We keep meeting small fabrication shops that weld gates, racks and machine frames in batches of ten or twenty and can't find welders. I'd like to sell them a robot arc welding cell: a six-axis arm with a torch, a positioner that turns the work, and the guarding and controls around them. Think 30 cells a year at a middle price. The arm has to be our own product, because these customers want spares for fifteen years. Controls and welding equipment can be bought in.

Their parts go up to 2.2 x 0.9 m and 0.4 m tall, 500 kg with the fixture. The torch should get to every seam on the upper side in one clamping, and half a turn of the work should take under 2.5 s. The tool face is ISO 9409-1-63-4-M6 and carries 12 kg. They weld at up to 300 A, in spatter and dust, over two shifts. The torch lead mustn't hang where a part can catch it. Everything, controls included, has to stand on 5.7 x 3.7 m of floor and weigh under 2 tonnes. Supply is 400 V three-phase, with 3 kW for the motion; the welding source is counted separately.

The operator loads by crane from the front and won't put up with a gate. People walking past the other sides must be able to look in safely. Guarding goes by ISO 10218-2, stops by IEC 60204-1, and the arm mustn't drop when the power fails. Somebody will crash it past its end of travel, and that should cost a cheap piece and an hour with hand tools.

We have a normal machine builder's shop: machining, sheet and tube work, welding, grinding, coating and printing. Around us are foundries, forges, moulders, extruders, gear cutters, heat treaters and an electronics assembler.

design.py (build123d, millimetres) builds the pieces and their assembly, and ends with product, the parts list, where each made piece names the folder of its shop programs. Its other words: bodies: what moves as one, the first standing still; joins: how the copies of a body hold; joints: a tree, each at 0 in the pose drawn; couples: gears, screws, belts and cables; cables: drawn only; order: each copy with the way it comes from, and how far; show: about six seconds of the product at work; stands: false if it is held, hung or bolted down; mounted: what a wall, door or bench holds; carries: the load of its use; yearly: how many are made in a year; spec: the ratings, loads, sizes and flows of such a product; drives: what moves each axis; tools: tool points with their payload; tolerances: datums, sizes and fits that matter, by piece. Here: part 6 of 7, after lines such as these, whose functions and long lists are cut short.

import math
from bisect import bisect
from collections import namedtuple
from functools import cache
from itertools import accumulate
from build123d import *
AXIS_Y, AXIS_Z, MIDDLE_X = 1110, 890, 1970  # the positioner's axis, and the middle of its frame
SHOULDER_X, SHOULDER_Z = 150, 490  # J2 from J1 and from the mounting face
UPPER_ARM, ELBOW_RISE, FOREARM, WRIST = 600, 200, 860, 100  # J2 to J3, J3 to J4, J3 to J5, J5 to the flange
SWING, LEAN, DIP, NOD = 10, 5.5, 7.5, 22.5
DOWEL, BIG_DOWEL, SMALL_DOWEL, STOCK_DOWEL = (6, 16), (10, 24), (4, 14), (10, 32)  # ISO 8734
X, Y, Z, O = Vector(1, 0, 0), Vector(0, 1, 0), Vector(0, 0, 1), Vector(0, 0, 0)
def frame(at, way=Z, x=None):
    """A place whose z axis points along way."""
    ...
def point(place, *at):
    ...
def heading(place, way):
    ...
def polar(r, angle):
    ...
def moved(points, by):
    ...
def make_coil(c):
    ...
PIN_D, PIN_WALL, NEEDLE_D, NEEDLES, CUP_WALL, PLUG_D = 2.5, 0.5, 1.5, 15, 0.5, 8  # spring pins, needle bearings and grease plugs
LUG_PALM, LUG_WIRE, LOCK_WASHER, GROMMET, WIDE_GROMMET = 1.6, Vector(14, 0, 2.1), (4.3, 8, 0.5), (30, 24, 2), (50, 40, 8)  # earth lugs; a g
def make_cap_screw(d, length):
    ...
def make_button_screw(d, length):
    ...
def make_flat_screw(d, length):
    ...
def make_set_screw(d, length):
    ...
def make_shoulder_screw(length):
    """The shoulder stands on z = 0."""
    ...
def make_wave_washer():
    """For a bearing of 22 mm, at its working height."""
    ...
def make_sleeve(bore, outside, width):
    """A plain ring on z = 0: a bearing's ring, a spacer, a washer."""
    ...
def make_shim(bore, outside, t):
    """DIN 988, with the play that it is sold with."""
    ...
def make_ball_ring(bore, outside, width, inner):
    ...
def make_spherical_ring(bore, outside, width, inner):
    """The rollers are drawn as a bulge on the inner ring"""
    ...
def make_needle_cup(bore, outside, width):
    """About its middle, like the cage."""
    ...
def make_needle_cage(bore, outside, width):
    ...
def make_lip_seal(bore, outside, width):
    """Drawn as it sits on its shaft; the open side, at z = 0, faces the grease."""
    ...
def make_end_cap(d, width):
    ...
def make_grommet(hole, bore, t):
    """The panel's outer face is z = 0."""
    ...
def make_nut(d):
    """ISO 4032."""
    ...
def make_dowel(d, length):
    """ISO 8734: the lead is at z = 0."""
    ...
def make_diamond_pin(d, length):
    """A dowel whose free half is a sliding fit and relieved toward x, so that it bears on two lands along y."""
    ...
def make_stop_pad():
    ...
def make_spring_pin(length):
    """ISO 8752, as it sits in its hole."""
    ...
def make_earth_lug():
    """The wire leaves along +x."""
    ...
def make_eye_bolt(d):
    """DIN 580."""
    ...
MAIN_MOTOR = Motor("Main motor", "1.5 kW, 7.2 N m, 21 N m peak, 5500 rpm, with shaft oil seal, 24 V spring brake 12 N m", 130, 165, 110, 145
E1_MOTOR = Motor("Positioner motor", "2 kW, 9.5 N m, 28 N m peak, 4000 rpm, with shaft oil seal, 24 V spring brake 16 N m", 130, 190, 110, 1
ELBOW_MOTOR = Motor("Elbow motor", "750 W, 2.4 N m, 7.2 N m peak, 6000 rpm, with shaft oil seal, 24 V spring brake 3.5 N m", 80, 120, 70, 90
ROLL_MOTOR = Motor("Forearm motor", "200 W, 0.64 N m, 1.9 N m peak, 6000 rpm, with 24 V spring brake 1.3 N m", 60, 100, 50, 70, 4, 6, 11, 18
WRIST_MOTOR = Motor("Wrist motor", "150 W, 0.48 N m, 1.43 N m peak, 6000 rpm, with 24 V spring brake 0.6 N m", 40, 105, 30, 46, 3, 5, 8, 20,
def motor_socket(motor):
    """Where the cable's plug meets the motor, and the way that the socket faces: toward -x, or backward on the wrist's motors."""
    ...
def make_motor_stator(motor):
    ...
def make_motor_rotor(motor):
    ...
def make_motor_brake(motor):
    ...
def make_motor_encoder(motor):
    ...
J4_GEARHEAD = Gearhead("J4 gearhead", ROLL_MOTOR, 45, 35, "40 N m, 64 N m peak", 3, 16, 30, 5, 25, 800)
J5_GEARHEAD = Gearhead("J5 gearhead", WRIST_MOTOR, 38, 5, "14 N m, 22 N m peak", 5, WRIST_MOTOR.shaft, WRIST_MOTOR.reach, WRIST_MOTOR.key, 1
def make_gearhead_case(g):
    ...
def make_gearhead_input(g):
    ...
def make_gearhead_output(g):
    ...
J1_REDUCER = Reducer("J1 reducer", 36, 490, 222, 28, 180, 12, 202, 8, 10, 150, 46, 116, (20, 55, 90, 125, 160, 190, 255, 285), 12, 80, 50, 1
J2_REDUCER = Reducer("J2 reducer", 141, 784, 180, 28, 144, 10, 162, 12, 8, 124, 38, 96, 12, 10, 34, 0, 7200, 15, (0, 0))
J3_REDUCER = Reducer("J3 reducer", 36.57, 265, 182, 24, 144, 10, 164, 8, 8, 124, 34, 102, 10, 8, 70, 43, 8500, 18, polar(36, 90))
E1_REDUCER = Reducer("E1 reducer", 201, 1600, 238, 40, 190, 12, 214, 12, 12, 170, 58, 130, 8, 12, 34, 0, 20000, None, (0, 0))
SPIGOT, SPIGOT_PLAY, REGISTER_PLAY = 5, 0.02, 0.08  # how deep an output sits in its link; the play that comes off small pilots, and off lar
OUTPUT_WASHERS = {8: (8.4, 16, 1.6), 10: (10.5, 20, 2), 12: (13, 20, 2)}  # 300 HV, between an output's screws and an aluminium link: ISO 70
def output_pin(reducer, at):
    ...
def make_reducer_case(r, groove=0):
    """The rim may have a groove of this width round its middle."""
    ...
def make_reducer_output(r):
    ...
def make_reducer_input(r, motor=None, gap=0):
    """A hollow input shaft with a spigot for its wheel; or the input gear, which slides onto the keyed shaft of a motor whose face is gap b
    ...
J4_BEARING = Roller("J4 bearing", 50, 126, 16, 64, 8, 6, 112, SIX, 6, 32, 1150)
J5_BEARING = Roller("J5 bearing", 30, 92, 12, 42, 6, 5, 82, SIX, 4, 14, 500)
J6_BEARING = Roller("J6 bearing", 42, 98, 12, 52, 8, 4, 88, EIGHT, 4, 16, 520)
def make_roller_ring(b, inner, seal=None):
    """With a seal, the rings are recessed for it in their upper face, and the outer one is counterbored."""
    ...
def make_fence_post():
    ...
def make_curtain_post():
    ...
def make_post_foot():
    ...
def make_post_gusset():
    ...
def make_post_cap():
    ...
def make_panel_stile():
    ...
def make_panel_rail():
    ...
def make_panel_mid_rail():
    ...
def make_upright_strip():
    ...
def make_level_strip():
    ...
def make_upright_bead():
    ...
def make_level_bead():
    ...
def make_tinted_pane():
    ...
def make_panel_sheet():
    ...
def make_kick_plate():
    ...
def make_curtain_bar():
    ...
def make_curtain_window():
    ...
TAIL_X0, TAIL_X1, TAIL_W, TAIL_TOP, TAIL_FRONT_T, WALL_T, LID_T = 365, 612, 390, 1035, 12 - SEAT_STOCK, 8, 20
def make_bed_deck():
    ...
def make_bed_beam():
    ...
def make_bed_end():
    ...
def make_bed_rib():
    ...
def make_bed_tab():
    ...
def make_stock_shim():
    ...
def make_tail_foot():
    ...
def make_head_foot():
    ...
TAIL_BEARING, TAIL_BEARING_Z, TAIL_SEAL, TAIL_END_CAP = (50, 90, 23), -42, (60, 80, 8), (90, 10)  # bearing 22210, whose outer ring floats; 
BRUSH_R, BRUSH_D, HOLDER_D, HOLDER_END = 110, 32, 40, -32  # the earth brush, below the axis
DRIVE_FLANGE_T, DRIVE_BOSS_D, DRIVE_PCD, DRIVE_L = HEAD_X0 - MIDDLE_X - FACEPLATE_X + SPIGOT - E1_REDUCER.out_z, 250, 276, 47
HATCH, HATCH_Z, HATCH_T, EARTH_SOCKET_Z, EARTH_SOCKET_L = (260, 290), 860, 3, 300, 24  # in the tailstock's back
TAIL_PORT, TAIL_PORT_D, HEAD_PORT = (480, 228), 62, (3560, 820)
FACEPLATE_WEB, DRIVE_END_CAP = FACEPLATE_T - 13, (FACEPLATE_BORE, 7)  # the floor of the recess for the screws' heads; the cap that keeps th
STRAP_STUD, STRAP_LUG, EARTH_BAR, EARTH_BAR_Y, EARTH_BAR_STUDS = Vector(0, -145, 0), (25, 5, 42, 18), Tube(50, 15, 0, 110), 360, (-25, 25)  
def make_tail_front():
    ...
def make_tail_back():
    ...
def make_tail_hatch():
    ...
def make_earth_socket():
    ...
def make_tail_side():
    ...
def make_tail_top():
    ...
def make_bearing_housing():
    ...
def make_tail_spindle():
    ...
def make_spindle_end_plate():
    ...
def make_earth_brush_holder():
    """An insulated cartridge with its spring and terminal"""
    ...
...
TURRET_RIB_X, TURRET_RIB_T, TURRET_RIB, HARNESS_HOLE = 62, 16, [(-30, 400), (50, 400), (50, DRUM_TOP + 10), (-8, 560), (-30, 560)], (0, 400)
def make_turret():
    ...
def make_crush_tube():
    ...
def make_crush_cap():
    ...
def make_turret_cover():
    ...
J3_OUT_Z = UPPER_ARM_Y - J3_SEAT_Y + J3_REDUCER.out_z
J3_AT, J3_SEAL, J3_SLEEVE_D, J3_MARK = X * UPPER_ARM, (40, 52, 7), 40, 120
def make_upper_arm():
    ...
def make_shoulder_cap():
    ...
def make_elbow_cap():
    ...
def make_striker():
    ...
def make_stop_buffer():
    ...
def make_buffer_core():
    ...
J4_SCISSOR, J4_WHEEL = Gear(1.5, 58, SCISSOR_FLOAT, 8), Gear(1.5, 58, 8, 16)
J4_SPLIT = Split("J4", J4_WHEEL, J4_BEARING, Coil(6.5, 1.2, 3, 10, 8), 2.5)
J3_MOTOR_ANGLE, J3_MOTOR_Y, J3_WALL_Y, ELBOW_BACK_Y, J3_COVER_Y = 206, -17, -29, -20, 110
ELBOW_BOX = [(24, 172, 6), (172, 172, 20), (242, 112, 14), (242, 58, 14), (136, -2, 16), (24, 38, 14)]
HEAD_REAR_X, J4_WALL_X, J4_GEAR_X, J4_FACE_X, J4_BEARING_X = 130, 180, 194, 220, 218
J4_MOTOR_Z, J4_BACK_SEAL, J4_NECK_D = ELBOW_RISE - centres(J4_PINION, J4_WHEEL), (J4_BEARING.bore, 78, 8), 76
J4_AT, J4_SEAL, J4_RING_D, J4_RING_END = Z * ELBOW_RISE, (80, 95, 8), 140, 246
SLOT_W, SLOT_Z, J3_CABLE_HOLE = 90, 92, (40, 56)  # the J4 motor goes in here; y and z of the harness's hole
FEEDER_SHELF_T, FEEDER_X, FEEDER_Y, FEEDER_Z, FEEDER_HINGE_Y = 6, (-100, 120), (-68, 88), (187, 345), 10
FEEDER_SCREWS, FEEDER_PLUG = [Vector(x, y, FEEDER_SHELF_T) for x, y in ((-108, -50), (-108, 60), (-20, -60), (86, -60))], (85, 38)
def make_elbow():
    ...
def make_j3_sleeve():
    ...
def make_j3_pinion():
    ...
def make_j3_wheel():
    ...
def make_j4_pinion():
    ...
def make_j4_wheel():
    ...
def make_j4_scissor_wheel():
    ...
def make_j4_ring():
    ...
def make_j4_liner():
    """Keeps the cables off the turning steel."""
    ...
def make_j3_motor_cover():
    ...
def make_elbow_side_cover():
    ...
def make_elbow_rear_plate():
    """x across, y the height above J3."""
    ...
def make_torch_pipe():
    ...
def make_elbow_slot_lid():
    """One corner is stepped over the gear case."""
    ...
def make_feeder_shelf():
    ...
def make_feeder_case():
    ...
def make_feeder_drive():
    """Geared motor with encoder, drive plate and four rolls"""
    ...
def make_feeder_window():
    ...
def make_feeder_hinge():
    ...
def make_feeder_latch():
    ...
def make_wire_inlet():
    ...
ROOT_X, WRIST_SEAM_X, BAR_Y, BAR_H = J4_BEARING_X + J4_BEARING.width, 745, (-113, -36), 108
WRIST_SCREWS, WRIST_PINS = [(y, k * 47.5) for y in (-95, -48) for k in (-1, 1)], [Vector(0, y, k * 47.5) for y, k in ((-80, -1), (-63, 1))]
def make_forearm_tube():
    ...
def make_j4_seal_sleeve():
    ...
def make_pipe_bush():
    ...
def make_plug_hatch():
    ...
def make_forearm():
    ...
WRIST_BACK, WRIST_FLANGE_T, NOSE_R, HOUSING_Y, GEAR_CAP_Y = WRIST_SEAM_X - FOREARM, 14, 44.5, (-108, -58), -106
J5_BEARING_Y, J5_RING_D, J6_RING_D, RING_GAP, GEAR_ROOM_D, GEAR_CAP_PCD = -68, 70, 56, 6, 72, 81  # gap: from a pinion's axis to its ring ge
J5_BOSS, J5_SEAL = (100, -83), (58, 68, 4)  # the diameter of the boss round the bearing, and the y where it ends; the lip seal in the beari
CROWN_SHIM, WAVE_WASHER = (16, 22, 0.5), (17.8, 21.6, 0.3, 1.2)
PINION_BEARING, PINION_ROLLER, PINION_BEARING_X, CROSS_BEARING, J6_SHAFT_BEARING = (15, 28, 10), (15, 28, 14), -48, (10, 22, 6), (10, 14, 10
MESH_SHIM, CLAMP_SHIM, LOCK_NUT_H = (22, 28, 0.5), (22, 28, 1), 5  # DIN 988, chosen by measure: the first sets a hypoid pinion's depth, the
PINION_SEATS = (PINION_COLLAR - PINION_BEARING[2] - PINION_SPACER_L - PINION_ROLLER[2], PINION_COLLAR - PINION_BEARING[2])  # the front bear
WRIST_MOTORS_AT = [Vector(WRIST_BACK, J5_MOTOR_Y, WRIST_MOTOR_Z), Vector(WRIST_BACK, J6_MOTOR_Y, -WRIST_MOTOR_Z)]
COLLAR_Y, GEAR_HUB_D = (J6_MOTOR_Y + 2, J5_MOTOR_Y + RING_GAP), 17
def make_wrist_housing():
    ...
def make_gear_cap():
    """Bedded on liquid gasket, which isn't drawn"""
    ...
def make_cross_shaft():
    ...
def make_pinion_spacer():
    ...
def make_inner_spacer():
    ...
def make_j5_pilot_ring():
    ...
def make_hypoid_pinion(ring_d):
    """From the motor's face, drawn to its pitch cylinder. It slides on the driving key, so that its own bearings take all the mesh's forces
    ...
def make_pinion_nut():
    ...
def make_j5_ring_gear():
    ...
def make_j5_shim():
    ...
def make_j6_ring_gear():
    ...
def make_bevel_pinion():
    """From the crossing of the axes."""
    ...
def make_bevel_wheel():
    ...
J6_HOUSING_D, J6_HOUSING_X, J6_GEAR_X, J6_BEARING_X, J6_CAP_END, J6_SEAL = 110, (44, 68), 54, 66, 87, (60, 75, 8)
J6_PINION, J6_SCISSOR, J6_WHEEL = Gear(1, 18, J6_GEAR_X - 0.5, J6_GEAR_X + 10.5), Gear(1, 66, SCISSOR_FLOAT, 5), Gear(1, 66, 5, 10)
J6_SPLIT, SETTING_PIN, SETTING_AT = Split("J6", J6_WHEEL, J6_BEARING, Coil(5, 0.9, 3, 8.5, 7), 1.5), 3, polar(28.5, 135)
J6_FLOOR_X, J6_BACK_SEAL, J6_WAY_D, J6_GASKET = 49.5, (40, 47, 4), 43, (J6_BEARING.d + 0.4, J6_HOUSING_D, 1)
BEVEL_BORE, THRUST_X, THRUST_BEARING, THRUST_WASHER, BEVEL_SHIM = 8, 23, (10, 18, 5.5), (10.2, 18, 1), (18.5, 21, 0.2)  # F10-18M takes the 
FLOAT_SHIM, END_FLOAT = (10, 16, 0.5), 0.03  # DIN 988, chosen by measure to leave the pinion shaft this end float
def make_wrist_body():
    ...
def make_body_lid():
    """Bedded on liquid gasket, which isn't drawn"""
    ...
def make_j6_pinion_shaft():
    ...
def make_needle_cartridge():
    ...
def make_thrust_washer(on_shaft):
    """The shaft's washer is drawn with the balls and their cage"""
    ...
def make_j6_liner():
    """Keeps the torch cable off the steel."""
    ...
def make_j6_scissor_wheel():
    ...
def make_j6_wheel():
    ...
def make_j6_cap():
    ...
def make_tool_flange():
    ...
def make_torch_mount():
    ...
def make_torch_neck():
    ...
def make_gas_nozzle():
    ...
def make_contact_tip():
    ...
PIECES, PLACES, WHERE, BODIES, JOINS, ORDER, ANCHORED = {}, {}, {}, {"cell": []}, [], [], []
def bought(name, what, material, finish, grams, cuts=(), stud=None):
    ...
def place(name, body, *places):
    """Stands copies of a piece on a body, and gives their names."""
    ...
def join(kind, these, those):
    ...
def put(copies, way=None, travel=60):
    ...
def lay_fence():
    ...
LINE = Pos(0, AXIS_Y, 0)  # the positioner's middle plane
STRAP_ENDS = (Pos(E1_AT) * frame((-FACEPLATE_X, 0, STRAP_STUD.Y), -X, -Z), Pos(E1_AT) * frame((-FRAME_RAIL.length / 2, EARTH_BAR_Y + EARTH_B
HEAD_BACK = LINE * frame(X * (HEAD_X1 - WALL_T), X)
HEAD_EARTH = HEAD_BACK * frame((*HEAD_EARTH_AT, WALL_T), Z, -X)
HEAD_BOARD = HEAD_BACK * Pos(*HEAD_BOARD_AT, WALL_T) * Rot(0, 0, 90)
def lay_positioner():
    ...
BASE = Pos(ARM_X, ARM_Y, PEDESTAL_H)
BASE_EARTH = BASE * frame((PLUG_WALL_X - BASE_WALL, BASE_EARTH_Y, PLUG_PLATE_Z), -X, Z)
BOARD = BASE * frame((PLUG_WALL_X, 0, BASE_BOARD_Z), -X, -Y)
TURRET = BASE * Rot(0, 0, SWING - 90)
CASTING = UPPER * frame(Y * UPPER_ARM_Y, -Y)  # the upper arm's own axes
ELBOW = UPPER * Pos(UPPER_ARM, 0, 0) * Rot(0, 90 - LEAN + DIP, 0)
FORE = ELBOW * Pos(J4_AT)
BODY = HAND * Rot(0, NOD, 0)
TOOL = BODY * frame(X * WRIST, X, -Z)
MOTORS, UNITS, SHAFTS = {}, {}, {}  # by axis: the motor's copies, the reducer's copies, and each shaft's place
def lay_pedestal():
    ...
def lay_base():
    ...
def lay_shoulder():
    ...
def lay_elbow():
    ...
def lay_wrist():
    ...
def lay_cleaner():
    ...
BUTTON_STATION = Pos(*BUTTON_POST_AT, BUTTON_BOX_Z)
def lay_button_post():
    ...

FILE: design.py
def lay_table():
    at = Pos(TABLE_X, TABLE_Y, 0)
    xs, ys, end_y = (LEG / 2, TABLE_L - LEG / 2), (LEG / 2, TABLE_W - LEG / 2), TABLE_W + PLATFORM_W - LEG / 2
    low, high = SHELF_H - TABLE_T - LEG / 2, TABLE_H - TABLE_T - LEG / 2
    legs = {(x, y): place("Platform leg" if y == end_y else "Table leg", "cell", at * Pos(x, y, 0)) for x in xs for y in (*ys, end_y)}
    rails = {low: [], high: []}
    for z in rails:
        for y in (*ys, end_y)[:2 + (z == low)]:
            rails[z] += place("Table cross rail", "cell", at * frame((LEG, y, z), X))
            join("weld", rails[z][-1:], legs[xs[0], y] + legs[xs[1], y])
        for x in xs:
            rails[z] += place("Table side rail", "cell", at * frame((x, LEG, z), Y))
            join("weld", rails[z][-1:], legs[x, ys[0]] + legs[x, ys[1]])
    outer = []
    for x in xs:
        outer += place("Platform rail", "cell", at * frame((x, TABLE_W, low), Y))
        join("weld", outer[-1:], legs[x, ys[1]] + legs[x, end_y])
    shelf, top = (place(name, "cell", at * Pos(TABLE_L / 2, TABLE_W / 2, z - TABLE_T)) for name, z in (("Table shelf", SHELF_H), ("Table top", TABLE_H)))
    platform = place("Platform top", "cell", at * Pos(TABLE_L / 2, TABLE_W + (PLATFORM_W + 1) / 2, SHELF_H - TABLE_T))
    join("weld", shelf, rails[low][:2] + rails[low][3:])
    join("weld", top, rails[high])
    join("weld", platform, outer + rails[low][2:3])
    ANCHORED.extend(leg[0] for leg in legs.values())  # the table only stands on the floor
    steps = put([leg[0] for leg in legs.values()], Z) + [step for part in rails[low] + outer + shelf + platform + rails[high] + top for step in put([part], Z, 600)]
    on, cabinet, what = Pos(*CONTROLLER_AT, TABLE_H), [], "robot controller 400 V 3 kVA, with breaker, transformer, six-axis amplifier, brake outputs 24 V, two-channel stop circuit, safety-rated zones"
    for name, finish, grams, where in (("Controller cabinet", "#dedbd0 paint", 98000, on), ("Controller door", "#c3c6c8 paint", 19000, on), ("Controller panel", "#6d6f68 paint", 900, on),
                                       ("Controller isolator", "#6d6f68 plastic", 500, on), ("Isolator handle", "#18c818 plastic", 40, on), ("Emergency stop button", "#d81e1e plastic", 60, on * frame((3, 550, 440), X))):
        bought(name, what, "steel", finish, grams)
        cabinet += place(name, "cell", where)
    on, welder, what, w = Pos(*WELDER_AT, SHELF_H), [], "MIG/MAG welding source 400 V, 400 A, with water cooler", WELDER_W / 2 - 11
    for name, finish, grams, places in (("Cooler case", "#3a3937 paint", 19000, [on]), ("Cooler front", "#a9a6a8 paint", 2000, [on]), ("Welder case", "#2e2e2e paint", 36000, [on]), ("Welder lid", "#ee1410 paint", 2500, [on]),
                                        ("Welder front", "#48494b plastic", 1800, [on]), ("Welder cheek", "#a82838 plastic", 400, [on * Pos(0, k * w, 0) for k in (-1, 1)]),
                                        ("Welder panel", "#3f8578 plastic", 300, [on * Pos(18, 0, 560) * Rot(0, -PANEL_TILT, 0) * frame(O, X)])):
        bought(name, what, "steel", finish, grams)
        welder += place(name, "cell", *places)
    join("rests", cabinet[:1], top)
    join("rests", welder[:1], platform)
    return steps + put(cabinet, Z) + put(welder, Z, 700)


positioner_steps, MOTORS["E1"], UNITS["E1"] = lay_positioner()
ORDER += positioner_steps + lay_pedestal() + lay_base() + lay_shoulder() + lay_elbow() + lay_wrist() + lay_cleaner() + lay_fence() + lay_button_post() + lay_table()


def copies(name, piece):
    return [at * piece for at in PLACES[name]]


if __name__ == "__main__":
    assembly = Compound(children=[
        *copies("Bed tab", make_bed_tab()),  # Bed tab
        *copies("Bed beam", make_bed_beam()),  # Bed beam
        *copies("Bed end", make_bed_end()),  # Bed end
        *copies("Bed rib", make_bed_rib()),  # Bed rib
        *copies("Bed deck", make_bed_deck()),  # Bed deck
        *copies("Tail foot", make_tail_foot()),  # Tail foot
        *copies("Tail front", make_tail_front()),  # Tail front
        *copies("Tail back", make_tail_back()),  # Tail back
        *copies("Tail side", make_tail_side()),  # Tail side
        *copies("Tail top", make_tail_top()),  # Tail top
        *copies("Stock shim", make_stock_shim()),  # Stock shim
        *copies("Set screw with thread lock M12x20", make_set_screw(12, 20)),  # Set screw with thread lock M12x20
        *copies("Cap screw with thread lock M10x35", make_cap_screw(10, 35)),  # Cap screw with thread lock M10x35
        *copies("Dowel pin 10x32", make_dowel(*STOCK_DOWEL)),  # Dowel pin 10x32
        *copies("Tail eye", make_eye_bolt(12)),  # Tail eye
        *copies("Nut M12", make_nut(12)),  # Nut M12
        *copies("Head foot", make_head_foot()),  # Head foot
        *copies("Head front", make_head_front()),  # Head front
        *copies("Head back", make_head_back()),  # Head back
        *copies("Head side", make_head_side()),  # Head side
        *copies("Head top", make_head_top()),  # Head top
        *copies("Lid ledge", make_lid_ledge()),  # Lid ledge
        *copies("Case shelf", make_case_shelf()),  # Case shelf
        *copies("Lifting eye", make_eye_bolt(16)),  # Lifting eye
        *copies("Bearing housing", make_bearing_housing()),  # Bearing housing
        *copies("Tail spindle", make_tail_spindle()),  # Tail spindle
        *copies("Tail bearing outer ring", make_spherical_ring(*TAIL_BEARING, False)),  # Tail bearing outer ring
        *copies("Tail bearing inner ring", make_spherical_ring(*TAIL_BEARING, True)),  # Tail bearing inner ring
        *copies("Tail seal", make_lip_seal(*TAIL_SEAL)),  # Tail seal
        *copies("Earth brush holder", make_earth_brush_holder()),  # Earth brush holder
        *copies("Earth brush", make_earth_brush()),  # Earth brush
        *copies("Spindle end plate", make_spindle_end_plate()),  # Spindle end plate
        *copies("Cap screw with thread lock M5x16", make_cap_screw(5, 16)),  # Cap screw with thread lock M5x16
        *copies("Tail end cap", make_end_cap(*TAIL_END_CAP)),  # Tail end cap
        *copies("Set screw with thread lock M6x12", make_set_screw(6, 12)),  # Set screw with thread lock M6x12
        *copies("Earth socket", make_earth_socket()),  # Earth socket
        *copies("Cap screw with thread lock M5x12", make_cap_screw(5, 12)),  # Cap screw with thread lock M5x12
        *copies("Tail hatch", make_tail_hatch()),  # Tail hatch
        *copies("Button screw M5x10", make_button_screw(5, 10)),  # Button screw M5x10
        *copies("Positioner motor stator", make_motor_stator(E1_MOTOR)),  # Positioner motor stator
        *copies("Positioner motor rotor", make_motor_rotor(E1_MOTOR)),  # Positioner motor rotor
        *copies("Positioner motor brake", make_motor_brake(E1_MOTOR)),  # Positioner motor brake
        *copies("Positioner motor encoder", make_motor_encoder(E1_MOTOR)),  # Positioner motor encoder
        *copies("E1 reducer case", make_reducer_case(E1_REDUCER)),  # E1 reducer case
        *copies("E1 reducer output", make_reducer_output(E1_REDUCER)),  # E1 reducer output
        *copies("E1 reducer input", make_reducer_input(E1_REDUCER, E1_MOTOR, DRIVE_L)),  # E1 reducer input
        *copies("Drive housing", make_drive_housing()),  # Drive housing
        *copies("Cap screw with thread lock M8x25", make_cap_screw(8, 25)),  # Cap screw with thread lock M8x25
        *copies("Cap screw with thread lock M12x45", make_cap_screw(12, 45)),  # Cap screw with thread lock M12x45
        *copies("Grease plug", make_set_screw(PLUG_D, PLUG_D)),  # Grease plug
        *copies("Cap screw with thread lock M10x40", make_cap_screw(10, 40)),  # Cap screw with thread lock M10x40
        *copies("Faceplate", make_faceplate()),  # Faceplate
        *copies("Strap lug", make_strap_lug()),  # Strap lug
        *copies("Cap screw with thread lock M8x16", make_cap_screw(8, 16)),  # Cap screw with thread lock M8x16
        *copies("Cap screw with thread lock M12x35", make_cap_screw(12, 35)),  # Cap screw with thread lock M12x35
        *copies("Drop bracket", make_drop_bracket()),  # Drop bracket
        *copies("Bracket shelf", make_bracket_shelf()),  # Bracket shelf
        *copies("Flat screw with thread lock M12x40", make_flat_screw(12, 40)),  # Flat screw with thread lock M12x40
        *copies("Cap screw with thread lock M10x45", make_cap_screw(10, 45)),  # Cap screw with thread lock M10x45
        *copies("Drive end cap", make_end_cap(*DRIVE_END_CAP)),  # Drive end cap
        *copies("Frame rail", make_frame_rail()),  # Frame rail
        *copies("Frame end", make_frame_end()),  # Frame end
        *copies("Frame crossbar", make_frame_crossbar()),  # Frame crossbar
        *copies("Frame nut bar", make_frame_nut_bar()),  # Frame nut bar
        *copies("Earth bar", make_earth_bar()),  # Earth bar
        *copies("E1 amplifier", make_amplifier()),  # E1 amplifier
        *copies("Earth lug", make_earth_lug()),  # Earth lug
        *copies("Lock washer", make_sleeve(*LOCK_WASHER)),  # Lock washer
        *copies("Cap screw with thread lock M4x8", make_cap_screw(4, 8)),  # Cap screw with thread lock M4x8
        *copies("Connector socket", make_connector_socket()),  # Connector socket
        *copies("Connector hood", make_connector_hood()),  # Connector hood
        *copies("Cap screw with thread lock M4x10", make_cap_screw(4, 10)),  # Cap screw with thread lock M4x10
        *copies("Wide grommet", make_grommet(*WIDE_GROMMET)),  # Wide grommet
        *copies("Louvre cover", make_louvre_cover()),  # Louvre cover
        *copies("Button screw M4x10", make_button_screw(4, 10)),  # Button screw M4x10
        *copies("Head lid", make_head_lid()),  # Head lid
        *copies("Button screw M5x12", make_button_screw(5, 12)),  # Button screw M5x12
        *copies("Pedestal foot", make_pedestal_foot()),  # Pedestal foot
        *copies("Pedestal column", make_pedestal_column()),  # Pedestal column
        *copies("Pedestal top", make_pedestal_top()),  # Pedestal top
        *copies("Pedestal gusset", make_pedestal_gusset()),  # Pedestal gusset
        *copies("Dowel pin 10x24", make_dowel(*BIG_DOWEL)),  # Dowel pin 10x24
        *copies("Diamond pin 10x24", make_diamond_pin(*BIG_DOWEL)),  # Diamond pin 10x24
        *copies("Base", make_base()),  # Base
        *copies("J1 sleeve", make_j1_sleeve()),  # J1 sleeve

        *copies("J1 reducer case", make_reducer_case(J1_REDUCER)),  # J1 reducer case
        *copies("J1 reducer output", make_reducer_output(J1_REDUCER)),  # J1 reducer output
        *copies("J1 reducer input", make_reducer_input(J1_REDUCER)),  # J1 reducer input
        *copies("Main motor stator", make_motor_stator(MAIN_MOTOR)),  # Main motor stator
        *copies("Main motor rotor", make_motor_rotor(MAIN_MOTOR)),  # Main motor rotor
        *copies("Main motor brake", make_motor_brake(MAIN_MOTOR)),  # Main motor brake
        *copies("Main motor encoder", make_motor_encoder(MAIN_MOTOR)),  # Main motor encoder
        *copies("Set screw with thread lock M6x8", make_set_screw(6, 8)),  # Set screw with thread lock M6x8
        *copies("J1 pinion", make_j1_pinion()),  # J1 pinion
        *copies("J1 wheel", make_j1_wheel()),  # J1 wheel
        *copies("Cap screw with thread lock M6x30", make_cap_screw(6, 30)),  # Cap screw with thread lock M6x30
        *copies("Cap screw with thread lock M10x30", make_cap_screw(10, 30)),  # Cap screw with thread lock M10x30
        *copies("Buffer core", make_buffer_core()),  # Buffer core
        *copies("Stop finger", make_stop_finger()),  # Stop finger
        *copies("Finger cap", make_finger_cap()),  # Finger cap
        *copies("Stop buffer", make_stop_buffer()),  # Stop buffer
        *copies("Cap screw with thread lock M12x40", make_cap_screw(12, 40)),  # Cap screw with thread lock M12x40
        *copies("Motor hatch", make_motor_hatch()),  # Motor hatch
        *copies("Battery box", make_battery_box()),  # Battery box
        *copies("Battery lid", make_battery_lid()),  # Battery lid
        *copies("Connector plate", make_connector_plate()),  # Connector plate
        *copies("Board spacer", make_standoff()),  # Board spacer
        *copies("Brake board", make_brake_board()),  # Brake board
        *copies("Cap screw with thread lock M3x14", make_cap_screw(3, 14)),  # Cap screw with thread lock M3x14
        *copies("Cap screw with thread lock M16x40", make_cap_screw(16, 40)),  # Cap screw with thread lock M16x40
        *copies("Turret", make_turret()),  # Turret
        *copies("J1 seal", make_lip_seal(*J1_SEAL)),  # J1 seal
        *copies("Hardened washer M12", make_sleeve(*OUTPUT_WASHERS[12])),  # Hardened washer M12
        *copies("Stop pad", make_stop_pad()),  # Stop pad
        *copies("Crush tube", make_crush_tube()),  # Crush tube
        *copies("Crush cap", make_crush_cap()),  # Crush cap
        *copies("Cap screw with thread lock M8x20", make_cap_screw(8, 20)),  # Cap screw with thread lock M8x20
        *copies("Striker", make_striker()),  # Striker
        *copies("Cap screw with thread lock M6x60", make_cap_screw(6, 60)),  # Cap screw with thread lock M6x60
        *copies("Diamond pin 6x16", make_diamond_pin(*DOWEL)),  # Diamond pin 6x16
        *copies("J2 reducer case", make_reducer_case(J2_REDUCER, 4)),  # J2 reducer case
        *copies("J2 reducer output", make_reducer_output(J2_REDUCER)),  # J2 reducer output
        *copies("J2 reducer input", make_reducer_input(J2_REDUCER, MAIN_MOTOR, J2_MOTOR_Y - J2_SEAT_Y)),  # J2 reducer input
        *copies("Cap screw with thread lock M8x35", make_cap_screw(8, 35)),  # Cap screw with thread lock M8x35
        *copies("Turret cover", make_turret_cover()),  # Turret cover
        *copies("Cap screw with thread lock M4x12", make_cap_screw(4, 12)),  # Cap screw with thread lock M4x12
        *copies("Upper arm", make_upper_arm()),  # Upper arm
        *copies("J3 seal", make_lip_seal(*J3_SEAL)),  # J3 seal
        *copies("Hardened washer M10", make_sleeve(*OUTPUT_WASHERS[10])),  # Hardened washer M10
        *copies("Shoulder cap", make_shoulder_cap()),  # Shoulder cap
        *copies("Cap screw with thread lock M5x14", make_cap_screw(5, 14)),  # Cap screw with thread lock M5x14
        *copies("Grommet", make_grommet(*GROMMET)),  # Grommet
        *copies("Elbow", make_elbow()),  # Elbow
        *copies("J3 sleeve", make_j3_sleeve()),  # J3 sleeve
        *copies("J3 reducer case", make_reducer_case(J3_REDUCER)),  # J3 reducer case
        *copies("J3 reducer output", make_reducer_output(J3_REDUCER)),  # J3 reducer output
        *copies("J3 reducer input", make_reducer_input(J3_REDUCER)),  # J3 reducer input
        *copies("Elbow motor stator", make_motor_stator(ELBOW_MOTOR)),  # Elbow motor stator
        *copies("Elbow motor rotor", make_motor_rotor(ELBOW_MOTOR)),  # Elbow motor rotor
        *copies("Elbow motor brake", make_motor_brake(ELBOW_MOTOR)),  # Elbow motor brake
        *copies("Elbow motor encoder", make_motor_encoder(ELBOW_MOTOR)),  # Elbow motor encoder
        *copies("Set screw with thread lock M5x5", make_set_screw(5, 5)),  # Set screw with thread lock M5x5
        *copies("J3 pinion", make_j3_pinion()),  # J3 pinion
        *copies("J3 wheel", make_j3_wheel()),  # J3 wheel
        *copies("Cap screw with thread lock M5x25", make_cap_screw(5, 25)),  # Cap screw with thread lock M5x25
        *copies("Cap screw with thread lock M8x30", make_cap_screw(8, 30)),  # Cap screw with thread lock M8x30
        *copies("J3 motor cover", make_j3_motor_cover()),  # J3 motor cover
        *copies("Cap screw with thread lock M4x14", make_cap_screw(4, 14)),  # Cap screw with thread lock M4x14
        *copies("Hardened washer M8", make_sleeve(*OUTPUT_WASHERS[8])),  # Hardened washer M8
        *copies("Elbow cap", make_elbow_cap()),  # Elbow cap
        *copies("J4 ring", make_j4_ring()),  # J4 ring
        *copies("J4 wheel", make_j4_wheel()),  # J4 wheel
        *copies("J4 scissor wheel", make_j4_scissor_wheel()),  # J4 scissor wheel
        *copies("J4 scissor spring", make_coil(J4_SPLIT.spring)),  # J4 scissor spring
        *copies("Shoulder screw 4x8", make_shoulder_screw(J4_WHEEL.z0)),  # Shoulder screw 4x8
        *copies("J4 bearing outer ring", make_roller_ring(J4_BEARING, False)),  # J4 bearing outer ring
        *copies("J4 bearing inner ring", make_roller_ring(J4_BEARING, True)),  # J4 bearing inner ring
        *copies("J4 liner", make_j4_liner()),  # J4 liner
        *copies("J4 seal", make_lip_seal(*J4_SEAL)),  # J4 seal
        *copies("Cap screw with thread lock M6x35", make_cap_screw(6, 35)),  # Cap screw with thread lock M6x35
        *copies("Forearm", make_forearm()),  # Forearm
        *copies("Forearm tube", make_forearm_tube()),  # Forearm tube
        *copies("J4 seal sleeve", make_j4_seal_sleeve()),  # J4 seal sleeve
        *copies("Cap screw with thread lock M6x45", make_cap_screw(6, 45)),  # Cap screw with thread lock M6x45
        *copies("Dowel pin 4x14", make_dowel(*SMALL_DOWEL)),  # Dowel pin 4x14
        *copies("Diamond pin 4x14", make_diamond_pin(*SMALL_DOWEL)),  # Diamond pin 4x14
        *copies("J4 back seal", make_lip_seal(*J4_BACK_SEAL)),  # J4 back seal
        *copies("Forearm motor stator", make_motor_stator(ROLL_MOTOR)),  # Forearm motor stator
        *copies("Forearm motor rotor", make_motor_rotor(ROLL_MOTOR)),  # Forearm motor rotor
        *copies("Forearm motor brake", make_motor_brake(ROLL_MOTOR)),  # Forearm motor brake
        *copies("Forearm motor encoder", make_motor_encoder(ROLL_MOTOR)),  # Forearm motor encoder
        *copies("J4 gearhead case", make_gearhead_case(J4_GEARHEAD)),  # J4 gearhead case
        *copies("J4 gearhead output", make_gearhead_output(J4_GEARHEAD)),  # J4 gearhead output
        *copies("J4 gearhead input", make_gearhead_input(J4_GEARHEAD)),  # J4 gearhead input
        *copies("Set screw with thread lock M4x8", make_set_screw(4, 8)),  # Set screw with thread lock M4x8
        *copies("J4 pinion", make_j4_pinion()),  # J4 pinion
        *copies("Cap screw with thread lock M4x60", make_cap_screw(4, 60)),  # Cap screw with thread lock M4x60
        *copies("Elbow side cover", make_elbow_side_cover()),  # Elbow side cover
        *copies("Elbow slot lid", make_elbow_slot_lid()),  # Elbow slot lid
        *copies("Elbow rear plate", make_elbow_rear_plate()),  # Elbow rear plate
        *copies("Torch pipe", make_torch_pipe()),  # Torch pipe
        *copies("Pipe bush", make_pipe_bush()),  # Pipe bush
        *copies("Cap screw with thread lock M5x10", make_cap_screw(5, 10)),  # Cap screw with thread lock M5x10
        *copies("Feeder shelf", make_feeder_shelf()),  # Feeder shelf
        *copies("Cap screw with thread lock M6x16", make_cap_screw(6, 16)),  # Cap screw with thread lock M6x16
        *copies("Feeder case", make_feeder_case()),  # Feeder case
        *copies("Feeder drive", make_feeder_drive()),  # Feeder drive
        *copies("Feeder window", make_feeder_window()),  # Feeder window
        *copies("Feeder hinge", make_feeder_hinge()),  # Feeder hinge
        *copies("Feeder latch", make_feeder_latch()),  # Feeder latch
        *copies("Wire inlet", make_wire_inlet()),  # Wire inlet
        *copies("Wrist housing", make_wrist_housing()),  # Wrist housing
        *copies("Wrist body", make_wrist_body()),  # Wrist body
        *copies("J5 ring gear", make_j5_ring_gear()),  # J5 ring gear
        *copies("Bearing 6900 outer ring", make_ball_ring(*CROSS_BEARING, False)),  # Bearing 6900 outer ring
        *copies("Bearing 6900 inner ring", make_ball_ring(*CROSS_BEARING, True)),  # Bearing 6900 inner ring
        *copies("Cross shaft", make_cross_shaft()),  # Cross shaft
        *copies("J6 ring gear", make_j6_ring_gear()),  # J6 ring gear
        *copies("Bevel pinion", make_bevel_pinion()),  # Bevel pinion
        *copies("Bevel wheel", make_bevel_wheel()),  # Bevel wheel
        *copies("Spring pin 2.5x16", make_spring_pin(16)),  # Spring pin 2.5x16
        *copies("J5 bearing outer ring", make_roller_ring(J5_BEARING, False, J5_SEAL)),  # J5 bearing outer ring
        *copies("J5 bearing inner ring", make_roller_ring(J5_BEARING, True, J5_SEAL)),  # J5 bearing inner ring
        *copies("J5 pilot ring", make_j5_pilot_ring()),  # J5 pilot ring
        *copies("J5 shim", make_j5_shim()),  # J5 shim
        *copies("Crown shim", make_shim(*CROWN_SHIM)),  # Crown shim
        *copies("Wave washer", make_wave_washer()),  # Wave washer
        *copies("Cap screw with thread lock M4x16", make_cap_screw(4, 16)),  # Cap screw with thread lock M4x16
        *copies("J5 seal", make_lip_seal(*J5_SEAL)),  # J5 seal
        *copies("Gear cap", make_gear_cap()),  # Gear cap
        *copies("Cap screw with thread lock M3x10", make_cap_screw(3, 10)),  # Cap screw with thread lock M3x10
        *copies("J6 pinion shaft", make_j6_pinion_shaft()),  # J6 pinion shaft
        *copies("Needle cartridge", make_needle_cartridge()),  # Needle cartridge
        *copies("Needle bearing cup", make_needle_cup(*J6_SHAFT_BEARING)),  # Needle bearing cup
        *copies("Needle bearing cage", make_needle_cage(*J6_SHAFT_BEARING)),  # Needle bearing cage
        *copies("Thrust bearing shaft washer", make_thrust_washer(True)),  # Thrust bearing shaft washer
        *copies("Thrust bearing seat washer", make_thrust_washer(False)),  # Thrust bearing seat washer
        *copies("Thrust washer", make_sleeve(*THRUST_WASHER)),  # Thrust washer
        *copies("Bevel shim", make_shim(*BEVEL_SHIM)),  # Bevel shim
        *copies("Float shim", make_shim(*FLOAT_SHIM)),  # Float shim
        *copies("Spring pin 2.5x12", make_spring_pin(12)),  # Spring pin 2.5x12
        *copies("Body lid", make_body_lid()),  # Body lid
        *copies("Button screw M3x8", make_button_screw(3, 8)),  # Button screw M3x8
        *copies("J6 back seal", make_lip_seal(*J6_BACK_SEAL)),  # J6 back seal
        *copies("J6 gasket", make_sleeve(*J6_GASKET)),  # J6 gasket
        *copies("J6 cap", make_j6_cap()),  # J6 cap
        *copies("J6 wheel", make_j6_wheel()),  # J6 wheel
        *copies("J6 scissor wheel", make_j6_scissor_wheel()),  # J6 scissor wheel
        *copies("J6 scissor spring", make_coil(J6_SPLIT.spring)),  # J6 scissor spring
        *copies("Shoulder screw 4x5", make_shoulder_screw(J6_WHEEL.z0)),  # Shoulder screw 4x5
        *copies("J6 seal", make_lip_seal(*J6_SEAL)),  # J6 seal
        *copies("J6 bearing outer ring", make_roller_ring(J6_BEARING, False)),  # J6 bearing outer ring
        *copies("J6 bearing inner ring", make_roller_ring(J6_BEARING, True)),  # J6 bearing inner ring
        *copies("Tool flange", make_tool_flange()),  # Tool flange
        *copies("J6 liner", make_j6_liner()),  # J6 liner
        *copies("Set screw with thread lock M4x5", make_set_screw(4, 5)),  # Set screw with thread lock M4x5
        *copies("Cap screw with thread lock M4x25", make_cap_screw(4, 25)),  # Cap screw with thread lock M4x25
        *copies("Wrist motor stator", make_motor_stator(WRIST_MOTOR)),  # Wrist motor stator
        *copies("Wrist motor rotor", make_motor_rotor(WRIST_MOTOR)),  # Wrist motor rotor
        *copies("Wrist motor brake", make_motor_brake(WRIST_MOTOR)),  # Wrist motor brake
        *copies("Wrist motor encoder", make_motor_encoder(WRIST_MOTOR)),  # Wrist motor encoder
        *copies("J5 gearhead case", make_gearhead_case(J5_GEARHEAD)),  # J5 gearhead case
        *copies("J5 gearhead output", make_gearhead_output(J5_GEARHEAD)),  # J5 gearhead output
        *copies("J5 gearhead input", make_gearhead_input(J5_GEARHEAD)),  # J5 gearhead input
        *copies("J5 hypoid pinion", make_hypoid_pinion(J5_RING_D)),  # J5 hypoid pinion
        *copies("Bearing 3902 outer ring", make_ball_ring(*PINION_BEARING, False)),  # Bearing 3902 outer ring
        *copies("Bearing 3902 inner ring", make_ball_ring(*PINION_BEARING, True)),  # Bearing 3902 inner ring
        *copies("Bearing NA4902 outer ring", make_ball_ring(*PINION_ROLLER, False)),  # Bearing NA4902 outer ring
        *copies("Bearing NA4902 inner ring", make_ball_ring(*PINION_ROLLER, True)),  # Bearing NA4902 inner ring
        *copies("Inner spacer", make_inner_spacer()),  # Inner spacer
        *copies("Pinion spacer", make_pinion_spacer()),  # Pinion spacer
        *copies("Pinion nut", make_pinion_nut()),  # Pinion nut
        *copies("Mesh shim", make_shim(*MESH_SHIM)),  # Mesh shim
        *copies("Clamp shim", make_shim(*CLAMP_SHIM)),  # Clamp shim
        *copies("Cap screw with thread lock M3x50", make_cap_screw(3, 50)),  # Cap screw with thread lock M3x50
        *copies("J6 hypoid pinion", make_hypoid_pinion(J6_RING_D)),  # J6 hypoid pinion
        *copies("Cap screw with thread lock M3x12", make_cap_screw(3, 12)),  # Cap screw with thread lock M3x12
        *copies("Plug hatch", make_plug_hatch()),  # Plug hatch
        *copies("Torch mount", make_torch_mount()),  # Torch mount
        *copies("Torch neck", make_torch_neck()),  # Torch neck
        *copies("Gas nozzle", make_gas_nozzle()),  # Gas nozzle
        *copies("Contact tip", make_contact_tip()),  # Contact tip
        *copies("Cap screw with thread lock M6x20", make_cap_screw(6, 20)),  # Cap screw with thread lock M6x20
        *copies("Cleaner foot", make_cleaner_foot()),  # Cleaner foot
        *copies("Cleaner post", make_cleaner_post()),  # Cleaner post
        *copies("Cleaner floor", make_cleaner_floor()),  # Cleaner floor
        *copies("Cleaner back sheet", make_cleaner_back_sheet()),  # Cleaner back sheet
        *copies("Cleaner front sheet", make_cleaner_front_sheet()),  # Cleaner front sheet
        *copies("Cleaner side", make_cleaner_side()),  # Cleaner side
        *copies("Cleaner tray", make_cleaner_tray()),  # Cleaner tray
        *copies("Tray end", make_tray_end()),  # Tray end
        *copies("Deck pad", make_deck_pad()),  # Deck pad
        *copies("Nozzle clamp", make_nozzle_clamp()),  # Nozzle clamp
        *copies("Reamer motor", make_reamer_motor()),  # Reamer motor
        *copies("Cap screw with thread lock M5x20", make_cap_screw(5, 20)),  # Cap screw with thread lock M5x20
        *copies("Post foot", make_post_foot()),  # Post foot
        *copies("Curtain post", make_curtain_post()),  # Curtain post
        *copies("Post gusset", make_post_gusset()),  # Post gusset
        *copies("Fence post", make_fence_post()),  # Fence post
        *copies("Panel stile", make_panel_stile()),  # Panel stile
        *copies("Panel rail", make_panel_rail()),  # Panel rail
        *copies("Panel mid rail", make_panel_mid_rail()),  # Panel mid rail
        *copies("Panel sheet", make_panel_sheet()),  # Panel sheet
        *copies("Kick plate", make_kick_plate()),  # Kick plate
        *copies("Upright strip", make_upright_strip()),  # Upright strip
        *copies("Level strip", make_level_strip()),  # Level strip
        *copies("Upright bead", make_upright_bead()),  # Upright bead
        *copies("Level bead", make_level_bead()),  # Level bead
        *copies("Tinted pane", make_tinted_pane()),  # Tinted pane
        *copies("Cap screw with thread lock M5x8", make_cap_screw(5, 8)),  # Cap screw with thread lock M5x8
        *copies("Post cap", make_post_cap()),  # Post cap
        *copies("Curtain bar", make_curtain_bar()),  # Curtain bar
        *copies("Curtain window", make_curtain_window()),  # Curtain window
        *copies("Button foot", make_button_foot()),  # Button foot
        *copies("Button post", make_button_post()),  # Button post
        *copies("Button box tray", make_button_box_tray()),  # Button box tray
        *copies("Button box lid", make_button_box_lid()),  # Button box lid
        *copies("Box ledge", make_box_ledge()),  # Box ledge
        *copies("Terminal strip", make_terminal_strip()),  # Terminal strip
        *copies("Nut M3", make_nut(3)),  # Nut M3
        *copies("Stop button", make_push_button()),  # Stop button
        *copies("Button contacts", make_button_contacts()),  # Button contacts
        *copies("Hold button", make_push_button()),  # Hold button
        *copies("Start button", make_push_button()),  # Start button
        *copies("Reset button", make_push_button()),  # Reset button
        *copies("Table leg", make_table_leg()),  # Table leg
        *copies("Platform leg", make_platform_leg()),  # Platform leg
        *copies("Table cross rail", make_table_cross_rail()),  # Table cross rail
        *copies("Table side rail", make_table_side_rail()),  # Table side rail
        *copies("Platform rail", make_platform_rail()),  # Platform rail
        *copies("Table shelf", make_table_shelf()),  # Table shelf
        *copies("Table top", make_table_top()),  # Table top
        *copies("Platform top", make_platform_top()),  # Platform top
        *copies("Controller cabinet", make_controller_cabinet()),  # Controller cabinet
        *copies("Controller door", make_controller_door()),  # Controller door
        *copies("Controller panel", make_controller_panel()),  # Controller panel
        *copies("Controller isolator", make_controller_isolator()),  # Controller isolator
        *copies("Isolator handle", make_isolator_handle()),  # Isolator handle
        *copies("Emergency stop button", make_stop_mushroom()),  # Emergency stop button
        *copies("Cooler case", make_cooler_case()),  # Cooler case
        *copies("Cooler front", make_cooler_front()),  # Cooler front
        *copies("Welder case", make_welder_case()),  # Welder case
        *copies("Welder lid", make_welder_lid()),  # Welder lid
        *copies("Welder front", make_welder_front()),  # Welder front
        *copies("Welder cheek", make_welder_cheek()),  # Welder cheek
        *copies("Welder panel", make_welder_panel()),  # Welder panel
    ])


def hinge(name, on, moves, at, axis, limits=None):
    return {"name": name, "type": "hinge", "on": on, "moves": moves, "at": list(at), "axis": list(axis), **({"range": list(limits)} if limits else {})}


def shaft(name, on, at):
    return hinge(name, on, name, at.position, heading(at, Z))


def couple(follows, drive, ratio, between, unit=False):
    return {"follows": follows, "drive": drive, "ratio": ratio, "between": between, **({"unit": True} if unit else {})}


def axis_drive(name, rated, peak, speed, **more):
    return {"joint": name, "by": MOTORS[name][:2], "rated": rated, "peak": peak, "speed": speed, "brake": True, **more}


J1_OFF = 90 + SWING  # J1 is zero with the connector at the arm's back


def on(body, place, *points):
    return [(body, point(place, *p)) for p in points]


def cable(d, stops, finish="black rubber"):
    """A cable along straight runs between these stops, with bends of a little over three diameters."""
    radius, ps = 3.3 * d, [p for _, p in stops]
    runs = [(q - p).normalized() for p, q in zip(ps, ps[1:])]
    way = [(stops[0][0], ps[0], runs[0])]
    for (body, p), a, b in zip(stops[1:], runs, runs[1:]):
        half = math.radians(a.get_angle(b)) / 2
        if half < 0.03:
            way.append((body, p, (a + b).normalized()))
        else:
            way += [(body, p - a * (radius * math.tan(half)), a), (body, p + (b - a).normalized() * (radius / math.cos(half) - radius), (a + b).normalized()), (body, p + b * (radius * math.tan(half)), b)]
    way.append((stops[-1][0], ps[-1], runs[-1]))
    return {"d": d, "finish": finish, "through": [[body, list(p), list(v)] for body, p, v in way]}


def strand(stops, k):
    """The stops of one of the five cables that lie round the harness's centre line."""
    offset, beside = Vector(0, *polar(HARNESS_R, HARNESS_PHASE + 72 * k)), []
    runs = [(q - p).normalized() for (_, p), (_, q) in zip(stops, stops[1:])]
    for (body, p), a, b in zip(stops, runs[:1] + runs, runs + runs[-1:]):
        mitre = offset - a * (offset.dot(a + b) / a.dot(a + b))
        beside.append((body, p + mitre))
        offset = mitre - b * mitre.dot(b)
    return beside


def plug(axis, motor, body, lead):
    """The last run of a motor's cable, square onto its socket."""
    at, way = motor_socket(motor)
    return on(body, WHERE[MOTORS[axis][3]], at + way * lead, at)


def coil(side):
    """A wrist motor's cable through J4: between the liner and the torch pipe, then in loose turns round the pipe, which open and close as the forearm rolls."""
    def spot(x, r, angle):
        return x, *polar(r, angle - COIL_SPREAD * side)
    (x0, x1), shares = COIL_X, [k / 20 for k in range(1, 21)]
    turns = [spot(x0 + (x1 - x0) * t, LINER_R + (COIL_R - LINER_R) * min(1, 3 * t), 360 * COIL_TURNS * (t - math.sin(2 * math.pi * t) / (2 * math.pi))) for t in shares]
    return on("elbow", FORE, spot(J4_WALL_X - 24, LINER_R, 0), spot(x0, LINER_R, 0)) + on("forearm", FORE, *turns)


# The harness: up the J1 sleeve, out of the turret in a loop, in at the J2 axis, along the upper arm and through the J3 sleeve.
# It is torsion-rated cable, and is tied only at the base's connector, the turret's wall, the first hole of the upper arm, the elbow's floor, the torch pipe's rear end and the forearm's hatch,
# so that each joint's twist spreads over 450 to 650 mm
HARNESS_R, HARNESS_PHASE, LOOP_Y, SOCKET_X = 6.4, 180, -200, PLUG_WALL_X + PLUG_PLATE[2]
LINER_R, COIL_R, COIL_X, COIL_TURNS, COIL_SPREAD = 16.5, 24, (262, 470), 1.5, 24
HARNESS = (on("cell", BASE, (SOCKET_X, 0, PLUG_Z), (0, 0, PLUG_Z), (0, 0, DECK_Z))
           + on("turret", TURRET, (0, 0, TURRET_FOOT_Z[1]), (0, 0, HARNESS_HOLE[1]), (0, LOOP_Y, HARNESS_HOLE[1]), (SHOULDER_X, LOOP_Y, SHOULDER_Z))
           + on("upper arm", CASTING, (0, 0, 44), (56, -5, 43), (98, -5, 33), (420, -5, 36), (490, -3, 43), (545, 0, 60), (UPPER_ARM, 0, 62), (UPPER_ARM, 0, J3_OUT_Z))
           + on("elbow", ELBOW, (0, ELBOW_BACK_Y, 0), (0, J3_CABLE_HOLE[0], 0), (0, *J3_CABLE_HOLE), (45, *J3_CABLE_HOLE)))
BRAKE_LEAD_Y, EARTH_LEAD = PLUG_Z - 10.5 - BASE_BOARD_Z, "#8cb820 rubber"  # the brakes' leads join their motors' cables behind the connector
STRAP_WIRE = Vector(STRAP_LUG[2], 0, STRAP_LUG[3] / 2)
BOX_Z = WALL_T + 32  # where the cables run in the headstock's box, from the back wall's inner face

# Supply rails, all from the controller (400 V three-phase, 3 kVA) unless another source is named:
#   200 V three-phase from its transformer: the six-axis amplifier's bus of 300 V DC, 90 A peak, and 8 A for the E1 amplifier. The stop buttons and the
#     light curtain lie in the two-channel stop circuit, which opens the drives' contactors and drops the brakes
#   24 V DC, 10 A, 0 V earthed: the arm's brakes, through the board in the base. Two force-guided relays on it, one worked by each channel of the stop circuit, break the positive line
#     (IEC 60204-1, 9.4.3), and their break contacts lie in the circuit's reset loop. The board fuses each brake; the controller switches each return, so that one axis can be freed alone,
#     and tests the open returns for an earth fault at each start.
#     Also the E1 brake: its line goes from its amplifier to a second such board, in the headstock's box, and back in the same lead, to join the motor's cable at the amplifier; that board's two relays
#     are worked by the same two channels, and their break contacts lie in the same reset loop. Also light curtain, buttons and the cleaner's valves
#   5 V DC, 2 A: encoders, backed by the 6 V battery in the base
#   42 V DC, 3 A, and the welding current, 350 A: from the welding source; it returns by the frame's earth bar, a strap of 95 mm2 to the tail faceplate, the brush, and 95 mm2 to the earth socket
#   protective earth: in each motor's cable, and by a green and yellow lead to the base and to the headstock
# Each motor has one hybrid cable for power, brake and encoder, with a keyed plug:
#   J1, J2: amplifier axes 1 and 2, 30 A peak, 9 mm;  J3: axis 3, 15 A peak, 8 mm;  J4, J5, J6: axes 4 to 6, 5 A peak, 7 mm, all from the base's connector
#   E1: E1 amplifier, 30 A peak, 9 mm, from the headstock's connector;  wire feeder and gas valve: welding source, 6 mm, in the harness
# Each push button has a multi-core lead, 4 mm, to the terminal strip in its box: stop to the stop circuit, the others to the controller's inputs
# The cables between the units (controller, welding source, connectors, earth socket, curtain, button post, cleaner), the feeder's wire conduit,
#   welding lead and gas hose, and the cleaner's air hose are laid on site and left out, as are the motors' plugs and the cable ties
CABLES = [
    cable(9, on("cell", BASE, (SOCKET_X, -26, PLUG_Z), (75, -26, PLUG_Z)) + plug("J1", MAIN_MOTOR, "cell", 50)),
    cable(9, on("cell", BASE, (SOCKET_X, 22, PLUG_Z), (90, 22, PLUG_Z), (14.5, 5, PLUG_Z + 20), (14.5, 5, DECK_Z)) + on("turret", TURRET, (-2.5, 15, TURRET_FOOT_Z[1]), (-2.5, 15, 430), (30, 90, 475)) + plug("J2", MAIN_MOTOR, "turret", 55)),
    cable(8, strand(HARNESS, 0)[:-3] + on("elbow", ELBOW, (-0.8, 45, -HARNESS_R)) + plug("J3", ELBOW_MOTOR, "elbow", 32)),
    cable(7, strand(HARNESS, 2) + on("elbow", ELBOW, (105, 31, 42), (105, 0, 80)) + plug("J4", ROLL_MOTOR, "elbow", 29)),
    cable(6, strand(HARNESS, 4) + on("elbow", ELBOW, (FEEDER_PLUG[0], 42, 63), (*FEEDER_PLUG, ELBOW_BOX[0][1] + FEEDER_SHELF_T))),
    *[cable(7, strand(HARNESS, k) + on("elbow", ELBOW, *riser) + coil(side) + plug(axis, WRIST_MOTOR, "forearm", 55))
      for axis, k, side, riser in (("J5", 3, 1, ((142, 38, 60), (142, 44, 170))), ("J6", 1, -1, ((146, 54, 50), (146, 54, 184))))],
    cable(16, on("elbow", FORE, (FEEDER_X[1] - 4, 0, 0), (J4_GEAR_X, 0, 0)) + on("forearm", FORE, (WRIST_SEAM_X - 100, 0, 0), (FOREARM, 0, 0)) + on("wrist", BODY, (J6_GEAR_X, 0, 0)) + on("flange", TOOL, (0, 0, 40))),
    *[cable(4, on("cell", BASE, (SOCKET_X, y, PLUG_Z - 7), (100, y, PLUG_Z - 7)) + on("cell", BOARD, (*at, PLUG_WALL_X - 100), (*at, STANDOFF + BOARD_T))) for at, y in ((BOARD_INLET, 30), (BOARD_STOPS, 37))],

    *[cable(2, on("cell", BOARD, (x + 1.25, y, STANDOFF + BOARD_T), (x + 1.25, y, 24), (x + 1.25, BRAKE_LEAD_Y, 24), (x + 1.25, BRAKE_LEAD_Y, -PLUG_PLATE[2])), "blue rubber") for x, y in BOARD_OUTPUTS],
    cable(5, on("cell", BASE, (SOCKET_X, -35, PLUG_Z + 7), (95, -35, PLUG_Z + 7)) + on("cell", BOARD, (*BOARD_RETURNS, PLUG_WALL_X - 95), (*BOARD_RETURNS, STANDOFF + BOARD_T))),
    cable(3, on("cell", BASE_EARTH, LUG_WIRE, LUG_WIRE + X * 16) + on("cell", BASE, (112, -35, PLUG_Z), (SOCKET_X, -35, PLUG_Z)), EARTH_LEAD),
    cable(3, on("cell", BASE, (0, HOOD_FLOOR_Y + 14, BATTERY_Z - 30), (0, HOOD_FLOOR_Y + 14, HOOD_Z - 65), (0, 90, HOOD_Z - 65), (80, 16, PLUG_Z + 12), (SOCKET_X, 16, PLUG_Z + 12)), "red rubber"),
    cable(9, on("cell", HEAD_BACK, (*HEAD_SOCKET_AT, WALL_T), (*HEAD_SOCKET_AT, -50), (*HEAD_INLET_AT, -50), (*HEAD_INLET_AT, BOX_Z),
                (AMPLIFIER_AT[0], HEAD_INLET_AT[1], BOX_Z), (AMPLIFIER_AT[0], AMPLIFIER_AT[1] - AMPLIFIER[1] / 2, BOX_Z))),
    cable(4, on("cell", HEAD_BACK, (HEAD_SOCKET_AT[0] + 12, HEAD_SOCKET_AT[1], WALL_T), (HEAD_SOCKET_AT[0] + 12, HEAD_SOCKET_AT[1], -50), (HEAD_INLET_AT[0] + 12, HEAD_INLET_AT[1], -50), (HEAD_INLET_AT[0] + 12, HEAD_INLET_AT[1], BOX_Z))
          + on("cell", HEAD_BOARD, (*BOARD_STOPS, BOX_Z - WALL_T), (*BOARD_STOPS, STANDOFF + BOARD_T))),
    cable(4, on("cell", HEAD_BACK, (AMPLIFIER_AT[0] + AMPLIFIER[0] / 2, HEAD_BOARD_AT[1] + BOARD_INLET[0], BOX_Z)) + on("cell", HEAD_BOARD, (*BOARD_INLET, BOX_Z - WALL_T), (*BOARD_INLET, STANDOFF + BOARD_T))),
    cable(9, on("cell", HEAD_BACK, (AMPLIFIER_AT[0] + AMPLIFIER[0] / 2, 720, BOX_Z), (40, 720, BOX_Z), (*HEAD_OUTLET_AT, BOX_Z), (*HEAD_OUTLET_AT, -80), (-105, HEAD_OUTLET_AT[1], -216)) + plug("E1", E1_MOTOR, "cell", 50)),
    cable(3, on("cell", HEAD_EARTH, LUG_WIRE) + on("cell", HEAD_BACK, (AMPLIFIER_AT[0] + AMPLIFIER[0] / 2, HEAD_EARTH_AT[1], WALL_T + LUG_WIRE.Z)), EARTH_LEAD),
    cable(STRAP_LUG[3], on("cell", LINE, (TAIL_X1 + HOLDER_END, 0, AXIS_Z - BRUSH_R), (TAIL_PORT[0], 0, AXIS_Z - BRUSH_R), (TAIL_PORT[0], 0, EARTH_SOCKET_Z), (TAIL_X0 + EARTH_SOCKET_L, 0, EARTH_SOCKET_Z))),
    cable(STRAP_LUG[3], on("frame", STRAP_ENDS[0], STRAP_WIRE, STRAP_WIRE + X * 82) + on("frame", STRAP_ENDS[1], STRAP_WIRE + X * 67, STRAP_WIRE)),
    *[cable(4, on("cell", BUTTON_STATION, (x, 0, BUTTON_BOX[2] - BUTTON_STEM), (x, 0, BOX_T + TERMINALS[2] / 2), (x, TERMINALS_Y - TERMINALS[1] / 2, BOX_T + TERMINALS[2] / 2)), "blue rubber") for x in BUTTONS_X],
]


def located(datums, holes, way):
    """Pin holes and registers that are held to H7 and to a close position, as (mouth, diameter, zone); way leads into them."""
    return {"general": "ISO 2768-mK", "datums": [list(p) for p in datums], "features": [{"at": list(p + way * 3), "d": d, "size": "H7", "position": zone} for p, d, zone in holes]}


TOLERANCES = {
    "Turret": located([Vector(J1_REDUCER.out_d / 2 - 4, 0, J1_OUT_Z), Vector(J1_REDUCER.out_d / 2, 0, J1_OUT_Z - 2)], [(p, DOWEL[0], 0.03) for p in output_pin(J1_REDUCER, Z * J1_OUT_Z)], Z),
    "Upper arm": located([Vector(J2_REDUCER.out_d / 2 - 4, 0, SPIGOT), Vector(J2_REDUCER.out_d / 2, 0, SPIGOT - 2)],
                         [(p, DOWEL[0], 0.06) for p in output_pin(J2_REDUCER, Z * SPIGOT) + output_pin(J3_REDUCER, J3_AT + Z * J3_OUT_Z)] + [(J3_AT + Z * (J3_OUT_Z - SPIGOT), J3_REDUCER.out_d, 0.08)], Z),
    "Forearm": located([WRIST_PINS[0] + X * WRIST_SEAM_X + Y * SMALL_DOWEL[0]], [(p, SMALL_DOWEL[0], 0.03) for p in moved(WRIST_PINS, X * WRIST_SEAM_X)], -X),
    "Wrist housing": located([WRIST_PINS[0] + X * WRIST_BACK + Y * SMALL_DOWEL[0]], [(p, SMALL_DOWEL[0], 0.03) for p in moved(WRIST_PINS, X * WRIST_BACK)]
                             + [(at + X * PINION_SEATS[1], PINION_BEARING[1], 0.05) for at in WRIST_MOTORS_AT] + [(Vector(-3, J5_BEARING_Y + 3, 0), J5_BEARING.d, 0.05)], X),
    "Cross shaft": {"general": "ISO 2768-mK", "datums": [[5.5, 0, COLLAR_Y[0]]], "features": [{"at": [5.5, 0, COLLAR_Y[1]], "place": 0.05}]},
    "together": [["Head foot", "Bed deck"], ["Tail foot", "Bed deck"], ["Drive housing", "Head front"], ["Bearing housing", "Tail front"]],
}
